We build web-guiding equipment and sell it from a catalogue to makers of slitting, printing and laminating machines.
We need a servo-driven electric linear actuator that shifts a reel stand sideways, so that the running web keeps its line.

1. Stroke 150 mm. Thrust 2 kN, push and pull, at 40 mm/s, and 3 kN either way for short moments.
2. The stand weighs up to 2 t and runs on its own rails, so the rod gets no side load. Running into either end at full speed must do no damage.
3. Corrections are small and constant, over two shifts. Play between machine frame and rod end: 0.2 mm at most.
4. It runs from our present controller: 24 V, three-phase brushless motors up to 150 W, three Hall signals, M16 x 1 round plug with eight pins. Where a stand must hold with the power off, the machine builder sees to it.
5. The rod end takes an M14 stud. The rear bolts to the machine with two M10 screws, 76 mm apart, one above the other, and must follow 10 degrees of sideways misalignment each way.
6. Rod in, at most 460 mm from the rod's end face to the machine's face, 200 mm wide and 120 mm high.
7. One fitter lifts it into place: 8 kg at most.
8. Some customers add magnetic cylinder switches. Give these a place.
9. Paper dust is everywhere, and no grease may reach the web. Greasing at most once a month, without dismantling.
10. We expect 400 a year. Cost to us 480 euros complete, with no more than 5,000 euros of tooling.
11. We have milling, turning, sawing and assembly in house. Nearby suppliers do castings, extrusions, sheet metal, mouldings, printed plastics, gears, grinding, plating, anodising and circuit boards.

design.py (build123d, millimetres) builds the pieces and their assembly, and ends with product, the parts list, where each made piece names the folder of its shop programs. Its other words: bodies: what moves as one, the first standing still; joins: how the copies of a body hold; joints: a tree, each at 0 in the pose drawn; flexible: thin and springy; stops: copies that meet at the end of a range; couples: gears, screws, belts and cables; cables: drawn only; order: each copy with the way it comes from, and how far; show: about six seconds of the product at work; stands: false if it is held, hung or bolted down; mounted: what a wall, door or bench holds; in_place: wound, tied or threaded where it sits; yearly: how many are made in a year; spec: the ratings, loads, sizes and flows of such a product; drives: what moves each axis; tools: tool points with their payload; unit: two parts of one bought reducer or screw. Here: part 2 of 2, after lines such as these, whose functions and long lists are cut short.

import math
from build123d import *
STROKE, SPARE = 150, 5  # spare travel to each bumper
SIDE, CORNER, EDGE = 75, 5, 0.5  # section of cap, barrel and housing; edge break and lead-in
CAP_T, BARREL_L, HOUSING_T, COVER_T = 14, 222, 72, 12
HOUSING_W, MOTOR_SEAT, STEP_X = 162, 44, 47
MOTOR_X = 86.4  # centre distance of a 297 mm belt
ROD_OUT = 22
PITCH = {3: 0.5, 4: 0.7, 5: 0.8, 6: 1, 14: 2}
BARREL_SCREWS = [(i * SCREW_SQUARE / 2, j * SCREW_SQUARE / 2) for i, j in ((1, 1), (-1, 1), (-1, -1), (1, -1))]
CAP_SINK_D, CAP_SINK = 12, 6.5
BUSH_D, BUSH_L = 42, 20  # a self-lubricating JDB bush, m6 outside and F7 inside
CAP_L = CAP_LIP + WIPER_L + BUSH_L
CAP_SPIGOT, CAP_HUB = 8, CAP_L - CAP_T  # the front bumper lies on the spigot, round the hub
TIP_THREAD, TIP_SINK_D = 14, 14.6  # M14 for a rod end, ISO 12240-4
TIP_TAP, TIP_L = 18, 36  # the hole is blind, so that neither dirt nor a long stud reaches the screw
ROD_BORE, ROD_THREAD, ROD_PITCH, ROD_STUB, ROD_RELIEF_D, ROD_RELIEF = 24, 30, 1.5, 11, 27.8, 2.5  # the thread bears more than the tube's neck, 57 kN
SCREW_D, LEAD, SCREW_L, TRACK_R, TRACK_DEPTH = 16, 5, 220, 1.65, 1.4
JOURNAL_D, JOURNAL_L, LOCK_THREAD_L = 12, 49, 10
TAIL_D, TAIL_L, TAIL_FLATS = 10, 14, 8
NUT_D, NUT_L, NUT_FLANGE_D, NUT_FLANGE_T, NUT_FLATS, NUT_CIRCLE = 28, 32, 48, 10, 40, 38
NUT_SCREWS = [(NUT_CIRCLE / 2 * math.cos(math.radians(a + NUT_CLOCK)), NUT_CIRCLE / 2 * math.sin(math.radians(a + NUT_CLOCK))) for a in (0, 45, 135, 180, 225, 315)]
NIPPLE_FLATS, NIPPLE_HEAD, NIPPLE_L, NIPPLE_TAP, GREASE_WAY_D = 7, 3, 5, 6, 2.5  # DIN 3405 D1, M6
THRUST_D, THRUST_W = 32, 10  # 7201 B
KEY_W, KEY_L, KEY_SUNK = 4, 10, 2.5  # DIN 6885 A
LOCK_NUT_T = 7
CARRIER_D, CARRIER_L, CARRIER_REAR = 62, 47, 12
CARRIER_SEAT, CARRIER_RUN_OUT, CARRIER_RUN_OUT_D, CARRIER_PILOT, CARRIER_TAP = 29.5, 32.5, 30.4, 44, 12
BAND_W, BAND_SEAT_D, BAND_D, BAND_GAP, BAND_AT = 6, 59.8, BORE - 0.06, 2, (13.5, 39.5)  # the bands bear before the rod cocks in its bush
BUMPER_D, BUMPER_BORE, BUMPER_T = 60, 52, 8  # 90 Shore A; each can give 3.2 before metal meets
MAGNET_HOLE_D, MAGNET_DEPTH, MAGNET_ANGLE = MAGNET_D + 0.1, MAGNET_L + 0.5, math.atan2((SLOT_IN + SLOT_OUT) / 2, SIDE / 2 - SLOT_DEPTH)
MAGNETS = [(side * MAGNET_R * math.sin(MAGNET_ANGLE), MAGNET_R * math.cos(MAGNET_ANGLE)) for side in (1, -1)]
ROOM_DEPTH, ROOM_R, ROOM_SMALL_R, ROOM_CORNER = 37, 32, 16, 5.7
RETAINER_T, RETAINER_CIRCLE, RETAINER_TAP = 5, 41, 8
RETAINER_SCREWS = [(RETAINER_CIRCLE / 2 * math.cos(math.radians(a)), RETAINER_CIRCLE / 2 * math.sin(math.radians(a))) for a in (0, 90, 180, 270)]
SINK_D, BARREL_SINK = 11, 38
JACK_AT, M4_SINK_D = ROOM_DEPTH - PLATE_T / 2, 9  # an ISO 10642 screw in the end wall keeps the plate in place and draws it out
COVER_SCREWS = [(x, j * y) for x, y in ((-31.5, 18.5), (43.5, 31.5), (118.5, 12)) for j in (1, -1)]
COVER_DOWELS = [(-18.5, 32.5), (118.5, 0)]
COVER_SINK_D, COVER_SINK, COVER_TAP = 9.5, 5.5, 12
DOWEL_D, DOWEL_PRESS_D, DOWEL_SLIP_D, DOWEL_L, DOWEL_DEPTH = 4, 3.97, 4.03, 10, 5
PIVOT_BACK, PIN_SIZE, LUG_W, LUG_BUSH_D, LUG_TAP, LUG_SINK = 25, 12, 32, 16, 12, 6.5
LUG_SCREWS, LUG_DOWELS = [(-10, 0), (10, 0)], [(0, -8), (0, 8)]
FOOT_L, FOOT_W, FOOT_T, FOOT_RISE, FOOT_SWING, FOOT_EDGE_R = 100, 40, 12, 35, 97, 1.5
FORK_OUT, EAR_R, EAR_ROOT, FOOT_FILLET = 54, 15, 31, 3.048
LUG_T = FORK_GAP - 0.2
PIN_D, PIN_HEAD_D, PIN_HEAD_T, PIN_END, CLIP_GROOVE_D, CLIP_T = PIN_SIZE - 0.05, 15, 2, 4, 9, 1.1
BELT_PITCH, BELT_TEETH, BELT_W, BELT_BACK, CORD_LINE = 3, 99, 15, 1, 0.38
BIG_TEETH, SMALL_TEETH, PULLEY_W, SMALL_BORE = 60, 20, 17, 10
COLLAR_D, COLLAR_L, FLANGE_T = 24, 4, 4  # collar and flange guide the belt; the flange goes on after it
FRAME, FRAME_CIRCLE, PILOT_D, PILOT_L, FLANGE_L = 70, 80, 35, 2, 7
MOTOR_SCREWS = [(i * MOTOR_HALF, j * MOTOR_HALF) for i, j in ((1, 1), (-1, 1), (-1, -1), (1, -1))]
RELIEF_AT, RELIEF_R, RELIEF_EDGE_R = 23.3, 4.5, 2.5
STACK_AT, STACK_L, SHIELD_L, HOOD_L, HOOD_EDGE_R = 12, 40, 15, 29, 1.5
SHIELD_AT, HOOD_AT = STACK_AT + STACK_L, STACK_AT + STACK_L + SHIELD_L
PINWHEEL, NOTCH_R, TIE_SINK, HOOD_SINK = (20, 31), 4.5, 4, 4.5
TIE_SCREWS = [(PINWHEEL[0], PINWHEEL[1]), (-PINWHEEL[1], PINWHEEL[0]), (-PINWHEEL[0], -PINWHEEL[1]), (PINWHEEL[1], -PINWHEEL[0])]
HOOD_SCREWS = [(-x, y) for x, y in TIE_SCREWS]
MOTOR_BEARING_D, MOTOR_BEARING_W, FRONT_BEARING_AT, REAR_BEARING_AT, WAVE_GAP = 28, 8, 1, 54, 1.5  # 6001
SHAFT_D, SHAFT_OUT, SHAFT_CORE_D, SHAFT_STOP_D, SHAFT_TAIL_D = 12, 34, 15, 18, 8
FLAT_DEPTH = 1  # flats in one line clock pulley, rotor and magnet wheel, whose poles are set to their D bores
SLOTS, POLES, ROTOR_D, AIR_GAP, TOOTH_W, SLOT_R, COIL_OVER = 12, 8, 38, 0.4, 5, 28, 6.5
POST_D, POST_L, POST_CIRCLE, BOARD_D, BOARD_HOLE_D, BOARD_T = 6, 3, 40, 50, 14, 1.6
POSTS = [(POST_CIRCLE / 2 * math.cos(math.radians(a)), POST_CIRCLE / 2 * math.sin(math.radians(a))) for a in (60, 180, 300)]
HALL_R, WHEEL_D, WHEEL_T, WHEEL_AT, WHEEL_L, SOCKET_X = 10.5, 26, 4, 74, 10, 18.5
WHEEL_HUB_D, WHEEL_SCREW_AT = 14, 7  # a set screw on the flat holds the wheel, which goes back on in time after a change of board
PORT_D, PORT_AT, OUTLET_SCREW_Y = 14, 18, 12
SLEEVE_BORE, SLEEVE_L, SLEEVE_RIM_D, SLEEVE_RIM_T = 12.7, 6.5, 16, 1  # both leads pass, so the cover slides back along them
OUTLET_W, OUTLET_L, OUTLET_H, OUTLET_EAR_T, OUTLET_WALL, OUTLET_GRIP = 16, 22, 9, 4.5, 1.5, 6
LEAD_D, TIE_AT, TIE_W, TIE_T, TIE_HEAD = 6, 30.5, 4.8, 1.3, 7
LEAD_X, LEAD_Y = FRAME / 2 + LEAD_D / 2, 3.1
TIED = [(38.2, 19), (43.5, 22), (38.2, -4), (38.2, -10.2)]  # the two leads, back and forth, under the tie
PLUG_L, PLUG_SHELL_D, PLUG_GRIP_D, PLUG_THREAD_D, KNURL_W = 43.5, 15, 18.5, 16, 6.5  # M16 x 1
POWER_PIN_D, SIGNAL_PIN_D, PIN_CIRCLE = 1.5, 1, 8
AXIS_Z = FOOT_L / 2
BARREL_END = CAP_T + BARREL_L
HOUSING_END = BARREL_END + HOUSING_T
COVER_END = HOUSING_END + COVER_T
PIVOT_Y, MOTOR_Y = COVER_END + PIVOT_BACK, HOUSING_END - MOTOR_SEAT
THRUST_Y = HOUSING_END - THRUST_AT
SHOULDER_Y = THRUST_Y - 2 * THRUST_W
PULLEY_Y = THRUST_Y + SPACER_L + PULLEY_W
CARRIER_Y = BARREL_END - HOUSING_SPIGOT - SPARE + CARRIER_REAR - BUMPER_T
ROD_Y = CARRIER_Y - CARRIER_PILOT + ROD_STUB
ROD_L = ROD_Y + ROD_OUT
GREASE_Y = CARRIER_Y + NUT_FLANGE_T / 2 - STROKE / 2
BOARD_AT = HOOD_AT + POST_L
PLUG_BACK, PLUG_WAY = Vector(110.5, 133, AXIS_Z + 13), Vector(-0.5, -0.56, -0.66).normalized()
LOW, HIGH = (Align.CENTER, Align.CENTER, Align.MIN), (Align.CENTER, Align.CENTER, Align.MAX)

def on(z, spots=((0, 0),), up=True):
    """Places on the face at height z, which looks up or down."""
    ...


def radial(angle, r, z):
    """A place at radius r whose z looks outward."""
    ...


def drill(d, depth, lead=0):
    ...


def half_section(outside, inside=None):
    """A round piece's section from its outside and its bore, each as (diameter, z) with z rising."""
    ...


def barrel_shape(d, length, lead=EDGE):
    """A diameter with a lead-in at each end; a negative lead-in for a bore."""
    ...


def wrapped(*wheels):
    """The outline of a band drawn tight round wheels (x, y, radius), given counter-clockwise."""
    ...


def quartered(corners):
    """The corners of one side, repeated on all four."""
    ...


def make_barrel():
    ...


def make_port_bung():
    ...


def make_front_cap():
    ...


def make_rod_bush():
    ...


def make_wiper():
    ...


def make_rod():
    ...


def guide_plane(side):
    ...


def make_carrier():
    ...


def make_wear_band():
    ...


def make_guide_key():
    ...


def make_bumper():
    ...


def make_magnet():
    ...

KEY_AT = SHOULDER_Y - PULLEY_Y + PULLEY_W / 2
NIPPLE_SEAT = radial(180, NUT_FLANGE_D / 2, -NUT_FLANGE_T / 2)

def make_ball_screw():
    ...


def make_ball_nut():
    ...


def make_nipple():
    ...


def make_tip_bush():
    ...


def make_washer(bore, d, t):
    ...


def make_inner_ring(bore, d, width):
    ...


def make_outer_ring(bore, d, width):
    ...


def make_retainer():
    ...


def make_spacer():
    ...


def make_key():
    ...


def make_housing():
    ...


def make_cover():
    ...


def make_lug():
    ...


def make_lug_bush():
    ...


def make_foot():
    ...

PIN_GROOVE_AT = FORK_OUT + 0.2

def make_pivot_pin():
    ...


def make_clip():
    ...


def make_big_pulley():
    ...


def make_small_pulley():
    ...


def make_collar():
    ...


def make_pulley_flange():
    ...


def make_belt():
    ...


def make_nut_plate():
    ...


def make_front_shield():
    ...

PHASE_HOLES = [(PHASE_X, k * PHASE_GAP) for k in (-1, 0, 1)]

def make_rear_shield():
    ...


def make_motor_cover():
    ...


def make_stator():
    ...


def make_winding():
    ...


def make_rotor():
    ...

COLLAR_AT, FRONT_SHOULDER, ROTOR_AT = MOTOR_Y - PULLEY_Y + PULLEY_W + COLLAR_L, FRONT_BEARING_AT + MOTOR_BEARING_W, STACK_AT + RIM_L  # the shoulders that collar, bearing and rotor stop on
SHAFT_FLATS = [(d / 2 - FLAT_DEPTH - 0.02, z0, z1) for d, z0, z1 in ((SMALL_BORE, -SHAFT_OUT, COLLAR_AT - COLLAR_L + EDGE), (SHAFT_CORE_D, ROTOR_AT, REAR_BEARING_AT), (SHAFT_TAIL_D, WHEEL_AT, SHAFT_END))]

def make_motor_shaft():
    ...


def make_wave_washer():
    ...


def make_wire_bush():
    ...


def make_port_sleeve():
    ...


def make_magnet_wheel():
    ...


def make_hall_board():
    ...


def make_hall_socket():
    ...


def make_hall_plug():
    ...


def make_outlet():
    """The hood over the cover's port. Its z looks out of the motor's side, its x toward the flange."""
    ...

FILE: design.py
def make_cable_tie():
    flat, edge = FRAME / 2 - RELIEF_EDGE_R, RELIEF_AT - RELIEF_EDGE_R
    corners = [(x, y, RELIEF_EDGE_R) for x, y, _ in quartered([(flat, edge, 0), (edge, flat, 0)])[1:]]
    loop = lambda out: wrapped(*[(x, y, r + out) for x, y, r in (*corners, (*TIED[3], LEAD_D / 2 + 0.1), (*TIED[1], LEAD_D / 2 + 0.1))])
    with BuildPart() as tie:
        with BuildSketch():
            add(loop(TIE_T))
            add(loop(0), mode=Mode.SUBTRACT)
        extrude(amount=TIE_W / 2, both=True)
        with Locations(Pos(*TIED[1]) * Rot(0, 0, 15) * Pos(LEAD_D / 2 + 0.3, 3, 0)):
            Box(TIE_HEAD - 1, TIE_HEAD, TIE_HEAD + 1, align=(Align.MIN, Align.CENTER, Align.CENTER))
            Box(TIE_HEAD + 1, TIE_T, TIE_W, align=(Align.MIN, Align.CENTER, Align.CENTER))  # the tail, cut short
        fillet(tie.edges().filter_by(Axis.Z).filter_by(lambda e: e.length > TIE_HEAD), 1)
    return tie.part


def make_plug():
    clamp_l, shell_at, seam, grip_at, thread_at = 5.5, 8, 16, 22.5, 39
    second = grip_at + KNURL_W + 1.5
    root_r, rows, round_count = PLUG_GRIP_D / 2 - 0.45, 5, 26
    with BuildPart() as diamond:
        with BuildSketch():
            Polygon((-1.05, 0), (0, -0.95), (1.05, 0), (0, 0.95), align=None)
        with BuildSketch(Plane.XY.offset(0.55)):
            Polygon((-0.3, 0), (0, -0.25), (0.3, 0), (0, 0.25), align=None)
        loft()
    crests = [(PLUG_THREAD_D - 1.1 * (k % 2 == 0), thread_at + k / 2) for k in range(10)]
    with BuildPart() as plug:
        revolve(half_section([(10.5, 0), (11.5, 0.5), (11.5, shell_at - 0.5), (PLUG_SHELL_D - 2, shell_at), (PLUG_SHELL_D, shell_at + 1), (PLUG_SHELL_D, seam - 0.2), (PLUG_SHELL_D - 0.5, seam), (PLUG_SHELL_D, seam + 0.2),
                              (PLUG_SHELL_D, grip_at), (2 * root_r, grip_at), (2 * root_r, grip_at + KNURL_W), (2 * root_r - 0.8, grip_at + KNURL_W), (2 * root_r - 0.8, second), (2 * root_r, second),
                              (2 * root_r, second + KNURL_W), (crests[0][0], second + KNURL_W), *crests]), Axis.Z)
        with BuildSketch(Plane.XZ):  # the cable clamp's ears
            with Locations((0, clamp_l / 2)):
                SlotOverall(17, clamp_l - 0.5)
        extrude(amount=2.2, both=True)
        with Locations(*[Location((x, 2.2, clamp_l / 2), (-90, 0, 0)) for x in (-6.3, 6.3)]):
            Cylinder(1.9, 1.6, align=LOW)
            Cylinder(1.2, 5.6, align=HIGH)  # the screw's tip stands out of the far ear
            with Locations((0, 0, 1.6)):
                Box(2.4, 0.5, 1.4, mode=Mode.SUBTRACT)
                Box(0.5, 2.4, 1.4, mode=Mode.SUBTRACT)
        Box(20, 0.5, clamp_l, align=LOW, mode=Mode.SUBTRACT)
        with on(PLUG_L):
            drill(12.6, 9)
        with on(PLUG_L - 9):
            for d, count, first, spread in ((POWER_PIN_D, 3, 30, 120), (SIGNAL_PIN_D, 5, 200, 140)):
                with PolarLocations(PIN_CIRCLE / 2, count, first, spread, endpoint=True):
                    Cylinder(d / 2, 6.5, align=LOW)
            with Locations((0, 6.3, 0)):
                Cylinder(0.9, 8, align=LOW)  # the key
        with Locations(*[radial(360 / round_count * (k + row % 2 / 2), root_r - 0.1, z + KNURL_W / (rows + 1) * (row + 1)) for z in (grip_at, second) for row in range(rows) for k in range(round_count)]):
            add(diamond.part)
        with Locations(radial(270, PLUG_GRIP_D / 2 + 0.2, second + 1.5)):  # the sunk screw that locks the insert
            drill(3.6, 1.6)
            with Locations((0, 0, -1.6)):
                Cylinder(1.5, 1, align=LOW)
            Box(0.5, 3.2, 1.2, align=HIGH, mode=Mode.SUBTRACT)
    return plug.part


# ---- Standard parts
def hex_socket(flats, top, depth):
    with BuildSketch(Plane.XY.offset(top), mode=Mode.PRIVATE) as socket:
        RegularPolygon(flats / 2, 6, major_radius=False)
    extrude(socket.sketch, -depth, mode=Mode.SUBTRACT)


def shank(size, length):
    return [(0.8 * size, -length), (size, 0.1 * size - length)]


def make_cap_screw(size, length):
    head, flats = {3: (5.5, 2.5), 5: (8.5, 4), 6: (10, 5)}[size]
    with BuildPart() as screw:
        revolve(half_section([*shank(size, length), (size, 0), (head, 0), (head, 0.9 * size), (0.9 * head, size)]), Axis.Z)
        hex_socket(flats, size, 0.55 * size)
    return screw.part


def make_button_screw(length):
    with BuildPart() as screw:
        revolve(half_section([*shank(5, length), (5, 0), (9.5, 0), (9.5, 0.4), (8.6, 1.1), (6.6, 2.1), (3.8, 2.75)]), Axis.Z)
        hex_socket(3, 2.75, 1.6)
    return screw.part


def make_sunk_screw(length):
    with BuildPart() as screw:
        revolve(half_section([*shank(4, length), (4, -2.48), (8.96, 0)]), Axis.Z)
        hex_socket(2.5, 0, 1.8)
    return screw.part


def make_pan_screw(length):
    with BuildPart() as screw:
        revolve(half_section([*shank(3, length), (3, 0), (5.6, 0), (5.6, 1.1), (4.7, 1.9), (3.2, 2.4)]), Axis.Z)
        with on(2.4):
            Box(2.9, 0.6, 1.4, align=HIGH, mode=Mode.SUBTRACT)
            Box(0.6, 2.9, 1.4, align=HIGH, mode=Mode.SUBTRACT)
    return screw.part


def make_set_screw(size, length):
    with BuildPart() as screw:
        revolve(half_section([*shank(size, length), (size, 0)]), Axis.Z)
        hex_socket(size / 2, 0, 0.4 * length)
    return screw.part


def make_lock_nut():
    with BuildPart() as nut:
        with BuildSketch():
            RegularPolygon(9, 6, major_radius=False)
        extrude(amount=LOCK_NUT_T)
        revolve(half_section([(17.8, 0), (21, 1.2), (21, LOCK_NUT_T - 1.2), (17.8, LOCK_NUT_T)]), Axis.Z, mode=Mode.INTERSECT)
        Hole(JOURNAL_D / 2)
    return nut.part


def make_dowel():
    with BuildPart() as dowel:
        revolve(half_section(barrel_shape(DOWEL_D, DOWEL_L, 0.4)), Axis.Z)
    return dowel.part


# ---- Places
def ahead(y, x=0, z=0):
    """On the screw's axis at station y, or beside it; the piece's z looks forward."""
    return Location((x, y, AXIS_Z + z), (90, 0, 0))


def astern(y, x=0, z=0):
    return Location((x, y, AXIS_Z + z), (-90, 0, 0))


def motor(along, x=0, z=0):
    return ahead(MOTOR_Y - along, MOTOR_X + x, z)


def motor_point(x, z, along):
    return [MOTOR_X + x, MOTOR_Y - along, AXIS_Z + z]


if __name__ == "__main__":
    band, guide, bumper, magnet, dowel = make_wear_band(), make_guide_key(), make_bumper(), make_magnet(), make_dowel()
    thrust_in, thrust_out = (make(JOURNAL_D, THRUST_D, THRUST_W) for make in (make_inner_ring, make_outer_ring))
    motor_in, motor_out = (make(SHAFT_D, MOTOR_BEARING_D, MOTOR_BEARING_W) for make in (make_inner_ring, make_outer_ring))
    m6x25, m6x50, m6x16, m5x20, m5x16 = (make_cap_screw(*size) for size in ((6, 25), (6, 50), (6, 16), (5, 20), (5, 16)))
    m3x30, m3x10, m3x8 = (make_pan_screw(length) for length in (30, 10, 8))
    m3x55, m4x12, button, wire_bush = make_cap_screw(3, 55), make_sunk_screw(12), make_button_screw(20), make_wire_bush()
    pivot = Pos(0, PIVOT_Y, AXIS_Z)
    outlet_place = motor(HOOD_AT) * radial(0, FRAME / 2, PORT_AT)
    assembly = Compound(children=[
        pivot * Rot(0, 0, FOOT_SWING) * make_foot(),  # Foot-1
        pivot * Pos(0, 0, FORK_OUT / 2) * Rot(180, 0, 0) * make_pivot_pin(),  # Pivot pin-1
        pivot * Pos(0, 0, FORK_OUT / 2 - PIN_GROOVE_AT - CLIP_T) * Rot(0, 0, -90) * make_clip(),  # Pin clip-1
        pivot * Pos(0, 0, -LUG_T / 2) * make_lug(),  # Lug-1
        pivot * Pos(0, 0, -LUG_T / 2) * make_lug_bush(),  # Lug bush-1
        *[ahead(HOUSING_END + LUG_SINK, x, z) * m6x16 for x, z in LUG_SCREWS],  # Lug screw
        *[ahead(COVER_END + DOWEL_DEPTH, x, z) * dowel for x, z in LUG_DOWELS],  # Lug dowel
        ahead(COVER_END) * make_cover(),  # Cover-1
        *[astern(COVER_END - COVER_SINK, x, z) * m5x16 for x, z in COVER_SCREWS],  # Cover screw
        *[astern(HOUSING_END - DOWEL_DEPTH, x, z) * dowel for x, z in COVER_DOWELS],  # Cover dowel
        ahead(HOUSING_END) * make_housing(),  # Housing-1
        ahead(BARREL_END) * make_barrel(),  # Barrel-1
        *[astern(HOUSING_END - BARREL_SINK, x, z) * m6x50 for x, z in BARREL_SCREWS],  # Barrel screw
        ahead(GREASE_Y) * radial(180, SIDE / 2, 0) * make_port_bung(),  # Port bung-1
        ahead(CAP_T) * make_front_cap(),  # Front cap-1
        *[ahead(CAP_SINK, x, z) * m6x25 for x, z in BARREL_SCREWS],  # Cap screw
        ahead(CAP_L) * make_rod_bush(),  # Rod bush-1
        ahead(CAP_L - BUSH_L) * make_wiper(),  # Wiper-1
        ahead(ROD_Y) * make_rod(),  # Rod-1
        ahead(CARRIER_Y) * make_carrier(),  # Nut carrier-1
        *[ahead(CARRIER_Y - z - 0.1) * band for z in BAND_AT],  # Wear band
        *[ahead(CARRIER_Y) * guide_plane(side).location * guide for side in (1, -1)],  # Guide key
        *[ahead(y + BUMPER_T) * bumper for y in (CARRIER_Y - CARRIER_REAR, CAP_T + CAP_SPIGOT)],  # Bumper
        *[ahead(CARRIER_Y - CARRIER_L + MAGNET_DEPTH, x, z) * magnet for x, z in MAGNETS],  # Stroke magnet
        ahead(CARRIER_Y) * make_ball_nut(),  # Ball nut-1
        ahead(CARRIER_Y) * NIPPLE_SEAT * make_nipple(),  # Grease nipple-1
        *[astern(CARRIER_Y + NUT_FLANGE_T, x, z) * button for x, z in NUT_SCREWS],  # Nut screw
        ahead(SHOULDER_Y) * make_ball_screw(),  # Ball screw-1
        ahead(SHOULDER_Y - SCREW_L) * make_tip_bush(),  # Tip bush-1
        ahead(SHOULDER_Y - SCREW_L - TAIL_L) * make_washer(5.3, 15, 1.2),  # Tip washer-1
        ahead(SHOULDER_Y - SCREW_L - TAIL_L - 1.2) * make_cap_screw(5, 10),  # Tip screw-1
        *[ahead(THRUST_Y - k * THRUST_W) * thrust_in for k in (0, 1)],  # Thrust bearing inner
        *[ahead(THRUST_Y - k * THRUST_W) * thrust_out for k in (0, 1)],  # Thrust bearing outer
        ahead(SHOULDER_Y) * make_retainer(),  # Retainer-1
        *[ahead(SHOULDER_Y - RETAINER_T, x, z) * m4x12 for x, z in RETAINER_SCREWS],  # Retainer screw
        astern(THRUST_Y) * make_spacer(),  # Spacer-1
        ahead(SHOULDER_Y - KEY_AT, JOURNAL_D / 2 - KEY_SUNK) * make_key(),  # Key-1
        ahead(PULLEY_Y) * make_big_pulley(),  # Screw pulley-1
        astern(PULLEY_Y) * make_lock_nut(),  # Lock nut-1
        ahead(PULLEY_Y - (PULLEY_W - BELT_W) / 2) * make_belt(),  # Belt-1
        ahead(PULLEY_Y, MOTOR_X) * make_small_pulley(),  # Motor pulley-1
        motor(COLLAR_AT - COLLAR_L) * make_collar(),  # Pulley collar-1
        astern(PULLEY_Y, MOTOR_X) * make_pulley_flange(),  # Pulley flange-1
        astern(PULLEY_Y + FLANGE_T, MOTOR_X) * m4x12,  # Flange screw-1
        astern(HOUSING_END - ROOM_DEPTH, MOTOR_X) * make_nut_plate(),  # Nut plate-1
        ahead(HOUSING_END) * radial(0, HOUSING_W - SIDE / 2, JACK_AT) * make_sunk_screw(25),  # Tension screw-1
        *[motor(FLANGE_L, x, z) * m5x20 for x, z in MOTOR_SCREWS],  # Motor screw
        motor(0) * make_front_shield(),  # Front shield-1
        motor(STACK_AT) * make_stator(),  # Stator-1
        motor(STACK_AT) * make_winding(),  # Winding-1
        motor(SHIELD_AT) * make_rear_shield(),  # Rear shield-1
        *[astern(MOTOR_Y - TIE_SINK, MOTOR_X + x, z) * m3x55 for x, z in TIE_SCREWS],  # Tie screw
        motor(0) * make_motor_shaft(),  # Motor shaft-1
        motor(ROTOR_AT) * make_rotor(),  # Rotor-1
        *[motor(z) * motor_in for z in (FRONT_BEARING_AT, REAR_BEARING_AT)],  # Motor bearing inner
        *[motor(z) * motor_out for z in (FRONT_BEARING_AT, REAR_BEARING_AT)],  # Motor bearing outer
        motor(REAR_BEARING_AT + MOTOR_BEARING_W) * make_wave_washer(),  # Wave washer-1
        *[motor(HOOD_AT, x, z) * wire_bush for x, z in PHASE_HOLES],  # Wire bush
        motor(WHEEL_AT) * make_magnet_wheel(),  # Magnet wheel-1
        motor(WHEEL_AT) * radial(0, SHAFT_FLATS[-1][0] + 4, WHEEL_SCREW_AT) * make_set_screw(3, 4),  # Wheel screw-1
        motor(BOARD_AT) * make_hall_board(),  # Hall board-1
        *[motor(BOARD_AT + BOARD_T, x, z) * m3x8 for x, z in POSTS],  # Board screw
        motor(BOARD_AT + BOARD_T, SOCKET_X) * make_hall_socket(),  # Hall socket-1
        motor(BOARD_AT + BOARD_T + 1, SOCKET_X) * make_hall_plug(),  # Hall plug-1
        motor(HOOD_AT) * make_motor_cover(),  # Motor cover-1
        *[motor(HOOD_AT + HOOD_L - HOOD_SINK, x, z) * m3x30 for x, z in HOOD_SCREWS],  # Motor cover screw
        outlet_place * Pos(0, 0, -SLEEVE_L) * make_port_sleeve(),  # Port sleeve-1
        outlet_place * make_outlet(),  # Lead outlet-1
        *[outlet_place * Pos(0, side * OUTLET_SCREW_Y, OUTLET_EAR_T) * m3x10 for side in (1, -1)],  # Outlet screw
        motor(TIE_AT) * make_cable_tie(),  # Cable tie-1
        Plane(PLUG_BACK, x_dir=PLUG_WAY.cross(Vector(1, -0.7, 0.2)), z_dir=PLUG_WAY).location * make_plug(),  # Plug-1
    ])


def copies(name, count):
    return [f"{name}-{k + 1}" for k in range(count)]


def made(folder, material, finish, **more):
    return {"folder": folder, "material": material, "finish": finish, **more}


def thread(male, d, pitch, z0, z1):
    return {"male": male, "d": d, "pitch": pitch, "from": [0, 0, z0], "to": [0, 0, z1]}


def put(*names, way, travel):
    return {"put": [c for n in names for c in ([n] if isinstance(n, str) else n)], "from": way, "travel": travel}


def lead(d, finish, *stations):
    return {"d": d, "finish": finish, "through": [["frame", list(at), list(way)] for at, way in stations]}


FRONT, REAR, UP, DOWN, RIGHT, LEFT = [0, -1, 0], [0, 1, 0], [0, 0, 1], [0, 0, -1], [1, 0, 0], [-1, 0, 0]
ALUMINIUM, BLACK, STEEL = "aluminium 6061-T6", "black anodised", "free-cutting steel 11SMnPb30"
BALL_SCREW = "rolled ball screw set SFU1605, 16 x 5, with finished ends, balls selected for an axial play of 0.02 at most"
MOTOR_SET = "frameless brushless motor set (wound stack and magnet rotor with a D bore), frame 70, 8 poles, 24 V 150 W 1500 rpm"
THRUST_BEARING = "angular contact ball bearing 7201 B 2RS, 12 x 32 x 10, matched back to back"
FOLD_AT, FOLD_Z, FOLD_R = -33, 11, 21
JACKET_AT = HOOD_AT + PORT_AT + PORT_D / 2 + OUTLET_WALL - OUTLET_L + OUTLET_GRIP


def jacket(side, out, back, fold_x, beside, bow):
    """One of the two leads: out of the hood, back under the tie, folded beside the housing, and forward to the plug."""
    return lead(LEAD_D, "black rubber", (motor_point(LEAD_X, side * LEAD_Y, JACKET_AT), REAR), (motor_point(LEAD_X, side * LEAD_Y, JACKET_AT - 10), REAR), (motor_point(*out, TIE_AT), [0, 1, -0.1]),
                (motor_point(fold_x, out[1] - 1, 0), REAR), (motor_point(fold_x, FOLD_Z - FOLD_R, FOLD_AT), REAR), (motor_point(fold_x, FOLD_Z, FOLD_AT - FOLD_R), UP), (motor_point(fold_x, FOLD_Z + FOLD_R, FOLD_AT), FRONT),
                (motor_point(*beside, 0), [-0.03, -1, -0.2]), (motor_point(*back, TIE_AT), [-0.03, -1, -0.08]), (motor_point(*bow, 92), [-0.1, -1, 0.05]), (PLUG_BACK + Vector(0, -side, side), PLUG_WAY))


def phase_wire(k, finish):
    x, y = PHASE_HOLES[k]
    core = PolarLocations(1.15, 3, start_angle=-90).local_locations[k].position
    return lead(1.8, finish, (motor_point(x, y, SHIELD_AT + COIL_OVER), FRONT), (motor_point(x, y, HOOD_AT + 11), FRONT), (motor_point((x + LEAD_X) / 2, 1.9 * (k - 1) + 1.5, HOOD_AT + PORT_AT), RIGHT),
                (motor_point(LEAD_X + core.X, LEAD_Y + core.Y, JACKET_AT), REAR))


def hall_wire(k, finish):
    core = PolarLocations(1.1, 5, start_angle=-90).local_locations[k].position
    return lead(1, finish, (motor_point(SOCKET_X, 2 * (k - 2), BOARD_AT + BOARD_T + 7.8), FRONT), (motor_point(FRAME / 2 - 4, 1.1 * (k - 2) - 1, HOOD_AT + PORT_AT + 3.5), RIGHT),
                (motor_point(LEAD_X + core.X, core.Y - LEAD_Y, JACKET_AT), REAR))


MOUNT = ["Foot-1", "Pivot pin-1", "Pin clip-1"]
RAM = ["Rod-1", "Nut carrier-1", "Ball nut-1", *copies("Nut screw", 6), *copies("Wear band", 2), *copies("Guide key", 2), "Bumper-1", *copies("Stroke magnet", 2), "Grease nipple-1"]
SPINDLE = ["Ball screw-1", "Tip bush-1", "Tip washer-1", "Tip screw-1", *copies("Thrust bearing inner", 2), "Spacer-1", "Key-1", "Screw pulley-1", "Lock nut-1"]
ROTOR = ["Motor shaft-1", "Rotor-1", *copies("Motor bearing inner", 2), "Magnet wheel-1", "Wheel screw-1", "Motor pulley-1", "Pulley collar-1", "Pulley flange-1", "Flange screw-1"]
CASE = ["Housing-1", "Barrel-1", *copies("Barrel screw", 4), "Port bung-1", "Front cap-1", *copies("Cap screw", 4), "Rod bush-1", "Wiper-1", "Bumper-2",
        *copies("Thrust bearing outer", 2), "Retainer-1", *copies("Retainer screw", 4),
        "Cover-1", *copies("Cover screw", 6), *copies("Cover dowel", 2), "Lug-1", "Lug bush-1", *copies("Lug screw", 2), *copies("Lug dowel", 2), "Belt-1", "Nut plate-1", "Tension screw-1", *copies("Motor screw", 4),
        "Front shield-1", "Stator-1", "Winding-1", "Rear shield-1", *copies("Tie screw", 4), *copies("Motor bearing outer", 2), "Wave washer-1", *copies("Wire bush", 3), "Hall board-1", *copies("Board screw", 3), "Hall socket-1", "Hall plug-1",
        "Motor cover-1", *copies("Motor cover screw", 4), "Port sleeve-1", "Lead outlet-1", *copies("Outlet screw", 2), "Cable tie-1", "Plug-1"]

product = {
    "name": "Web-guide servo actuator, 150 mm, 2 kN",
    "yearly": 400,
    "pieces": {
        "Foot": made("foot", ALUMINIUM, BLACK),
        "Pivot pin": made("pivot_pin", "steel C45", "blackened steel"),
        "Pin clip": {"bought": "DIN6799 9"},
        "Lug": made("lug", ALUMINIUM, BLACK),
        "Lug bush": made("lug_bush", "phosphor bronze", "bronze"),

        "Lug screw": {"bought": "ISO4762 M6x16"},
        "Lug dowel": {"bought": "ISO2338 4x10"},
        "Cover": made("cover", ALUMINIUM, BLACK),
        "Cover screw": {"bought": "ISO4762 M5x16"},
        "Cover dowel": {"bought": "ISO2338 4x10"},
        "Housing": made("housing", ALUMINIUM, BLACK),
        "Barrel": made("barrel", "aluminium 6063-T6", "aluminium"),
        "Barrel screw": {"bought": "ISO4762 M6x50"},
        "Port bung": {"bought": "push-in breather plug with a filter disc, for an 8 mm hole, NBR", "material": "rubber NBR", "finish": "black rubber", "grams": 0.6},
        "Front cap": made("front_cap", ALUMINIUM, BLACK),
        "Cap screw": {"bought": "ISO4762 M6x25", "finish": "stainless steel"},
        "Rod bush": {"bought": "graphite-plugged bronze bush JDB 32 x 42 x 20", "material": "phosphor bronze", "finish": "bronze", "grams": 85},
        "Wiper": {"bought": "rod wiper DH 32 x 40 x 5/6.5, polyurethane", "material": "TPU", "finish": "black rubber", "grams": 3},
        "Rod": made("rod", "steel C45", "chrome", threads=[thread(True, ROD_THREAD, ROD_PITCH, 0, ROD_STUB - ROD_RELIEF), thread(False, TIP_THREAD, PITCH[TIP_THREAD], ROD_L, ROD_L - TIP_TAP)]),
        "Nut carrier": made("nut_carrier", ALUMINIUM, "aluminium", threads=[thread(False, ROD_THREAD, ROD_PITCH, CARRIER_PILOT, CARRIER_RUN_OUT)]),
        "Wear band": made("wear_band", "acetal (POM)", "white plastic", flexible=True),
        "Guide key": made("guide_key", "acetal (POM)", "white plastic"),
        "Bumper": made("bumper", "rubber NBR", "black rubber"),
        "Stroke magnet": {"bought": "MAGNET 5x10"},
        "Ball nut": {"bought": BALL_SCREW, "material": "bearing steel 100Cr6", "finish": "steel", "grams": 180,
                     "threads": [{"male": False, "d": 6, "pitch": PITCH[6], "from": [-NUT_FLANGE_D / 2, 0, -NUT_FLANGE_T / 2], "to": [NIPPLE_TAP - NUT_FLANGE_D / 2, 0, -NUT_FLANGE_T / 2]}]},
        "Grease nipple": {"bought": "funnel grease nipple DIN 3405 D1 M6", "material": STEEL, "finish": "zinc steel", "grams": 1.5, "threads": [thread(True, 6, PITCH[6], 0, -NIPPLE_L)]},
        "Nut screw": {"bought": "ISO7380 M5x20"},  # low heads clear the retainer with the bumper squeezed
        "Ball screw": {"bought": BALL_SCREW, "material": "bearing steel 100Cr6", "finish": "steel", "grams": 340,
                       "threads": [thread(True, JOURNAL_D, 1, -JOURNAL_L, LOCK_THREAD_L - JOURNAL_L), thread(False, 5, PITCH[5], SCREW_L + TAIL_L - 0.1, SCREW_L + TAIL_L - 12)]},
        "Tip bush": made("tip_bush", "acetal (POM)", "white plastic"),
        "Tip washer": {"bought": "DIN 9021 large washer M5", "material": "mild steel S235", "finish": "zinc steel", "grams": 1.5},
        "Tip screw": {"bought": "ISO4762 M5x10"},
        "Thrust bearing inner": {"bought": THRUST_BEARING, "material": "bearing steel 100Cr6", "finish": "steel", "grams": 12},
        "Thrust bearing outer": {"bought": THRUST_BEARING, "material": "bearing steel 100Cr6", "finish": "steel", "grams": 25},
        "Retainer": made("retainer", STEEL, "blackened steel"),
        "Retainer screw": {"bought": "ISO10642 M4x12"},
        "Spacer": made("spacer", STEEL, "blackened steel"),
        "Key": {"bought": "parallel key DIN 6885 A 4 x 4 x 10", "material": "steel C45", "finish": "steel", "grams": 1},
        "Screw pulley": {"bought": "timing pulley S3M, 60 teeth, 17 wide, no flanges, 12 bore with keyway, anodised", "material": ALUMINIUM, "finish": "aluminium", "grams": 104},
        "Lock nut": {"bought": "all-metal self-locking thin nut M12 x 1, 7 high", "material": "steel C45", "finish": "zinc steel", "grams": 9, "threads": [thread(False, JOURNAL_D, 1, 0, LOCK_NUT_T)]},
        "Belt": {"bought": "toothed belt S3M 297, 15 wide", "material": "rubber CR", "finish": "black rubber", "grams": 10},
        "Motor pulley": {"bought": "timing pulley S3M, 20 teeth, 17 wide, no flanges, D bore 10 x 9, anodised", "material": ALUMINIUM, "finish": "aluminium", "grams": 7},
        "Pulley collar": made("pulley_collar", STEEL, "blackened steel"),
        "Pulley flange": made("pulley_flange", STEEL, "blackened steel"),
        "Flange screw": {"bought": "ISO10642 M4x12"},
        "Nut plate": made("nut_plate", "mild steel S235", "zinc steel"),
        "Tension screw": {"bought": "ISO10642 M4x25"},
        "Motor screw": {"bought": "ISO4762 M5x20", "finish": "blackened steel"},
        "Front shield": made("front_shield", ALUMINIUM, BLACK),
        "Stator": {"bought": MOTOR_SET, "material": "electrical steel M400-50A", "finish": "black paint", "grams": 700},
        "Winding": {"bought": MOTOR_SET, "material": "copper", "finish": "copper", "grams": 170},
        "Rear shield": made("rear_shield", ALUMINIUM, BLACK),
        "Tie screw": {"bought": "ISO4762 M3x55", "finish": "zinc steel"},
        "Motor shaft": made("motor_shaft", "steel C45", "steel"),
        "Rotor": {"bought": MOTOR_SET, "material": "electrical steel M400-50A", "finish": "nickel", "grams": 255},
        "Motor bearing inner": {"bought": "BEARING 6001"},
        "Motor bearing outer": {"bought": "BEARING 6001"},
        "Wave washer": {"bought": "wave spring washer for a 28 mm bearing, 3 mm free", "material": "spring steel", "finish": "steel", "grams": 0.5, "flexible": True},
        "Wire bush": {"bought": "sleeve grommet for a 3 mm hole, 2 x 7, silicone", "material": "silicone", "finish": "black rubber", "grams": 0.1},
        "Magnet wheel": {"bought": "encoder magnet wheel, 8 poles, 26 x 10, ferrite ring on a brass hub with a D bore", "material": "brass C360", "finish": "dark grey plastic", "grams": 16,
                         "threads": [{"male": False, "d": 3, "pitch": PITCH[3], "from": [WHEEL_HUB_D / 2, 0, WHEEL_SCREW_AT], "to": [SHAFT_TAIL_D / 2 - FLAT_DEPTH, 0, WHEEL_SCREW_AT]}]},
        "Wheel screw": {"bought": "ISO4026 M3x4"},
        "Hall board": made("hall_board", "FR4", "green"),
        "Board screw": {"bought": "ISO7045 M3x8"},
        "Hall socket": {"bought": "JST PH header, 5 pins", "material": "PA6", "finish": "white plastic", "grams": 0.3},
        "Hall plug": {"bought": "JST PH plug, 5 pins", "material": "PA6", "finish": "white plastic", "grams": 0.3},
        "Motor cover": made("motor_cover", ALUMINIUM, BLACK),
        "Motor cover screw": {"bought": "ISO7045 M3x30", "finish": "blackened steel"},
        "Port sleeve": {"bought": "shoulder bush 12.7 x 14 x 6.5, nylon", "material": "PA6", "finish": "black plastic", "grams": 0.2},
        "Lead outlet": made("lead_outlet", "PA12", "black plastic"),
        "Outlet screw": {"bought": "ISO7045 M3x10", "finish": "blackened steel"},
        "Cable tie": {"bought": "cable tie 4.8 x 300", "material": "PA6", "finish": "black plastic", "grams": 2},
        "Plug": {"bought": "inline aviation plug M16 x 1 with a mixed insert: 3 power pins of 10 A, 5 signal pins of 3 A", "material": "brass C360", "finish": "nickel", "grams": 24},
    },
    "bodies": {"mount": MOUNT, "frame": CASE, "rod": RAM, "screw": SPINDLE, "rotor": ROTOR},
    # Tip, nut, retainer, flange, tension and wheel screws go in with thread locker; the rod's thread with retaining compound.
    # Ball nut, bore and tip bush are filled with lithium soap grease, NLGI 2. Every 500 running hours the nut takes 3 cm3 more, at mid-stroke, through the barrel's port.
    "joins": [
        ["Rod-1", "Nut carrier-1", "glue"],
        ["Lug bush-1", "Lug-1", "press"], ["Rod bush-1", "Front cap-1", "press"], ["Port bung-1", "Barrel-1", "press"], ["Pin clip-1", "Pivot pin-1", "snap"],
        *[[c, "Lug-1", "press"] for c in copies("Lug dowel", 2)], *[[c, "Housing-1", "press"] for c in copies("Cover dowel", 2)],
        *[[c, "Nut carrier-1", "glue"] for c in ("Bumper-1", *copies("Stroke magnet", 2))], ["Bumper-2", "Front cap-1", "glue"],
        ["Rotor-1", "Motor shaft-1", "press"], *[[c, "Motor shaft-1", "press"] for c in copies("Motor bearing inner", 2)],
        *[[c, "Rear shield-1", "press"] for c in copies("Wire bush", 3)],
        ["Hall socket-1", "Hall board-1", "solder"], ["Cable tie-1", "Stator-1", "tie"],
        ["Hall plug-1", "Hall socket-1", "press"],  # a friction lock, pulled apart by hand
    ],
    "joints": [
        {"name": "pivot", "type": "hinge", "on": "mount", "moves": "frame", "at": [0, PIVOT_Y, AXIS_Z], "axis": UP, "range": [0, 193]},  # free; in a machine the rod end holds it near 97
        {"name": "stroke", "type": "slide", "on": "frame", "moves": "rod", "at": [0, CAP_T, AXIS_Z], "axis": FRONT, "range": [-SPARE, STROKE + SPARE]},  # bumper to bumper; the controller uses 0 to 150
        {"name": "screw", "type": "hinge", "on": "frame", "moves": "screw", "at": [0, THRUST_Y - THRUST_W, AXIS_Z], "axis": FRONT},
        {"name": "motor", "type": "hinge", "on": "frame", "moves": "rotor", "at": motor_point(0, 0, STACK_AT + STACK_L / 2), "axis": FRONT},
    ],
    "stops": [{"joint": "stroke", "at": -SPARE, "between": ["Bumper-1", "Housing-1"]}, {"joint": "stroke", "at": STROKE + SPARE, "between": ["Bumper-2", "Nut carrier-1"]}],
    "couples": [
        {"follows": "screw", "drive": "stroke", "ratio": -360 / LEAD, "between": ["Ball screw-1", "Ball nut-1"], "unit": True},
        {"follows": "motor", "drive": "screw", "between": ["Motor pulley-1", "Screw pulley-1"], "belt": "Belt-1"},  # 60 teeth to 20
    ],
    # 1440 of the motor's 1500 rpm give 40 mm/s. At 85%, 2000 N takes 0.62 N m and 4.9 A. The controller limits the phase current to 7.4 A, the motor's rated 0.95 N m: 3000 N.
    # Without current a load can push the rod back, so after each start the controller homes, only on the operator's command: it draws in at 10 mm/s until the current rises at the rear bumper, counts from there, and keeps soft limits.
    # Should it hit a bumper at full speed and current with a 2 t stand, the rubber gives 2.7 mm under 7.4 kN. Of that, 5.3 kN pass nut, screw and retainer, and the belt pulls with 165 N.
    "drives": [{"joint": "stroke", "by": ["Stator-1", "Rotor-1"], "rated": 2000, "peak": 3000, "speed": 40, "brake": False}],
    "tools": [{"on": "Rod-1", "at": [0, -ROD_OUT, AXIS_Z], "payload_kg": 200}],  # no weight hangs on the rod: this is its thrust, and the stand that it pushes rides on rails of its own
    # Supply: the controller, in a box of its own, takes 24 V, 6.5 A from its mains unit, enough for 2 kN at full speed and 3 kN at 30 mm/s; the machine's stop button cuts that rail.
    # Motor: the controller's three-phase 24 V bridge, the plug's 10 A pins 1 to 3, the power lead (3 x 1 mm2), the three phase wires, the star winding; stalled at the limit, two pins carry a steady 7.4 A.
    # Hall board: 5 V, 200 mA from the controller, plug pins 4 and 5, the signal lead (5 x 0.2 mm2), J1; its three outputs go back on pins 6 to 8.
    # There is no brake or fan, and it is sold without limit switches; a machine that wants them puts cylinder switches in the top slots, over the carrier's magnets, and wires them to the controller's inputs.
    # The jackets end short of the plug, and the eight cores enter its clamp in one sleeve
    "cables": [
        jacket(1, TIED[2], TIED[0], 42, (41.8, 26), (38.3, 18.5)),
        jacket(-1, TIED[3], TIED[1], 48.3, (47.5, 27), (40, 24)),
        *[phase_wire(k, f"{colour} plastic") for k, colour in enumerate(("yellow", "green", "blue"))],
        *[hall_wire(k, f"{colour} plastic") for k, colour in enumerate(("red", "black", "yellow", "green", "blue"))],
    ],
    "order": [
        put("Housing-1", way=UP, travel=100),
        put(copies("Cover dowel", 2), way=REAR, travel=15),
        put("Thrust bearing inner-1", "Thrust bearing outer-1", way=FRONT, travel=55),
        put("Thrust bearing inner-2", "Thrust bearing outer-2", way=FRONT, travel=45),
        put("Retainer-1", way=FRONT, travel=35),
        put(copies("Retainer screw", 4), way=FRONT, travel=40),
        {"group": "ram", "steps": [
            put("Ball screw-1", "Ball nut-1", way=UP, travel=60),
            put("Nut carrier-1", way=FRONT, travel=220),
            put(copies("Stroke magnet", 2), way=FRONT, travel=15),
            put(copies("Nut screw", 6), way=REAR, travel=75),
            put("Bumper-1", way=REAR, travel=90), put("Grease nipple-1", way=LEFT, travel=15),
            {"put": copies("Wear band", 2), "in_place": "opened"},
            put("Guide key-1", way=UP, travel=10), put("Guide key-2", way=DOWN, travel=10)]},
        put("@ram", way=FRONT, travel=85),
        put("Spacer-1", way=REAR, travel=35),
        {"put": ["Key-1"], "path": [[5, 0, 0], [0, 30, 0]]},
        put("Screw pulley-1", way=REAR, travel=35),
        put("Lock nut-1", way=REAR, travel=20),  # 15 N m with a socket, against a spanner on the screw's front end; the matched bearings set their own preload
        put("Tip bush-1", way=FRONT, travel=20), put("Tip washer-1", way=FRONT, travel=10), put("Tip screw-1", way=FRONT, travel=15),
        put("Rod-1", way=FRONT, travel=190),
        put("Barrel-1", way=FRONT, travel=265),
        put(copies("Barrel screw", 4), way=REAR, travel=95),
        put("Port bung-1", way=LEFT, travel=10),
        {"group": "cap", "steps": [put("Front cap-1", way=UP, travel=80), put("Wiper-1", way=REAR, travel=28), put("Rod bush-1", way=REAR, travel=22), put("Bumper-2", way=REAR, travel=10)]},
        put("@cap", way=FRONT, travel=55),
        put(copies("Cap screw", 4), way=FRONT, travel=35),
        {"group": "motor", "steps": [
            put("Front shield-1", way=UP, travel=80),
            {"group": "armature", "steps": [
                put("Motor shaft-1", way=UP, travel=30), put("Rotor-1", way=FRONT, travel=75),
                put("Motor bearing inner-1", "Motor bearing outer-1", way=REAR, travel=48),
                put("Motor bearing inner-2", "Motor bearing outer-2", way=FRONT, travel=35)]},
            put("@armature", way=FRONT, travel=50),
            put("Stator-1", "Winding-1", way=FRONT, travel=80),
            put("Wave washer-1", way=FRONT, travel=25),
            put("Rear shield-1", way=FRONT, travel=40),
            put(copies("Tie screw", 4), way=REAR, travel=65),
            *[put(c, way=FRONT, travel=12) for c in copies("Wire bush", 3)],
            {"group": "board", "steps": [put("Hall board-1", way=UP, travel=60), put("Hall socket-1", way=FRONT, travel=10)]},
            put("@board", way=FRONT, travel=20),
            put(copies("Board screw", 3), way=FRONT, travel=20),
            put("Magnet wheel-1", way=FRONT, travel=15), put("Wheel screw-1", way=RIGHT, travel=10), put("Hall plug-1", way=FRONT, travel=12),
            put("Motor cover-1", way=FRONT, travel=25),
            put(copies("Motor cover screw", 4), way=FRONT, travel=40),
            put("Port sleeve-1", way=RIGHT, travel=10), put("Lead outlet-1", way=RIGHT, travel=10), put(copies("Outlet screw", 2), way=RIGHT, travel=18)]},
        put("Nut plate-1", way=REAR, travel=45), put("Tension screw-1", way=RIGHT, travel=30),
        put("@motor", way=FRONT, travel=45),
        put(copies("Motor screw", 4), way=FRONT, travel=115),
        put("Pulley collar-1", way=REAR, travel=35), put("Motor pulley-1", way=REAR, travel=30),
        put("Belt-1", way=REAR, travel=30),  # along the grooves of both pulleys, with the motor slid in and 4 mm of slack
        put("Pulley flange-1", way=REAR, travel=12), put("Flange screw-1", way=REAR, travel=20),  # then the tension screw draws the motor out to 60 N a span, and the motor's screws are tightened
        {"group": "lid", "steps": [
            put("Lug-1", way=UP, travel=40), put("Lug bush-1", way=UP, travel=30), put(copies("Lug dowel", 2), way=FRONT, travel=12),
            put("Cover-1", way=FRONT, travel=12), put(copies("Lug screw", 2), way=FRONT, travel=28)]},
        put("@lid", way=REAR, travel=15),
        put(copies("Cover screw", 6), way=REAR, travel=26),
        {"put": ["Foot-1"], "from": [-0.8, 0.6, 0], "travel": 60},
        put("Pivot pin-1", way=UP, travel=85),
        put("Pin clip-1", way=REAR, travel=25),
        {"put": ["Cable tie-1"], "in_place": "tied"},
        {"put": ["Plug-1"], "from": list(PLUG_WAY), "travel": 20},
    ],
    "show": [{"move": {"stroke": STROKE}, "seconds": 3.75, "steady": True}, {"move": {"stroke": STROKE / 2}, "seconds": 1.9, "steady": True},
             {"move": {"stroke": STROKE / 2 + 12}, "seconds": 0.5}, {"move": {"stroke": STROKE / 2}, "seconds": 0.5}],
    "stands": False,
    "mounted": ["Foot-1"],
    "spec": {"grams": 6900,
             "volts": 24, "watts": 150, "mates": [["Rod-1", "M14"]],
             "work": [{"drive": "motor", "by": "motor", "out": "stroke", "travel": STROKE, "newtons": 2000, "rated": 950}],
             "loads": [{"on": "Rod-1", "newtons": 3000, "way": REAR, "at": [0, -ROD_OUT, AXIS_Z]}, {"on": "Rod-1", "newtons": 3000, "way": FRONT, "at": [0, -ROD_OUT, AXIS_Z]}]},
}
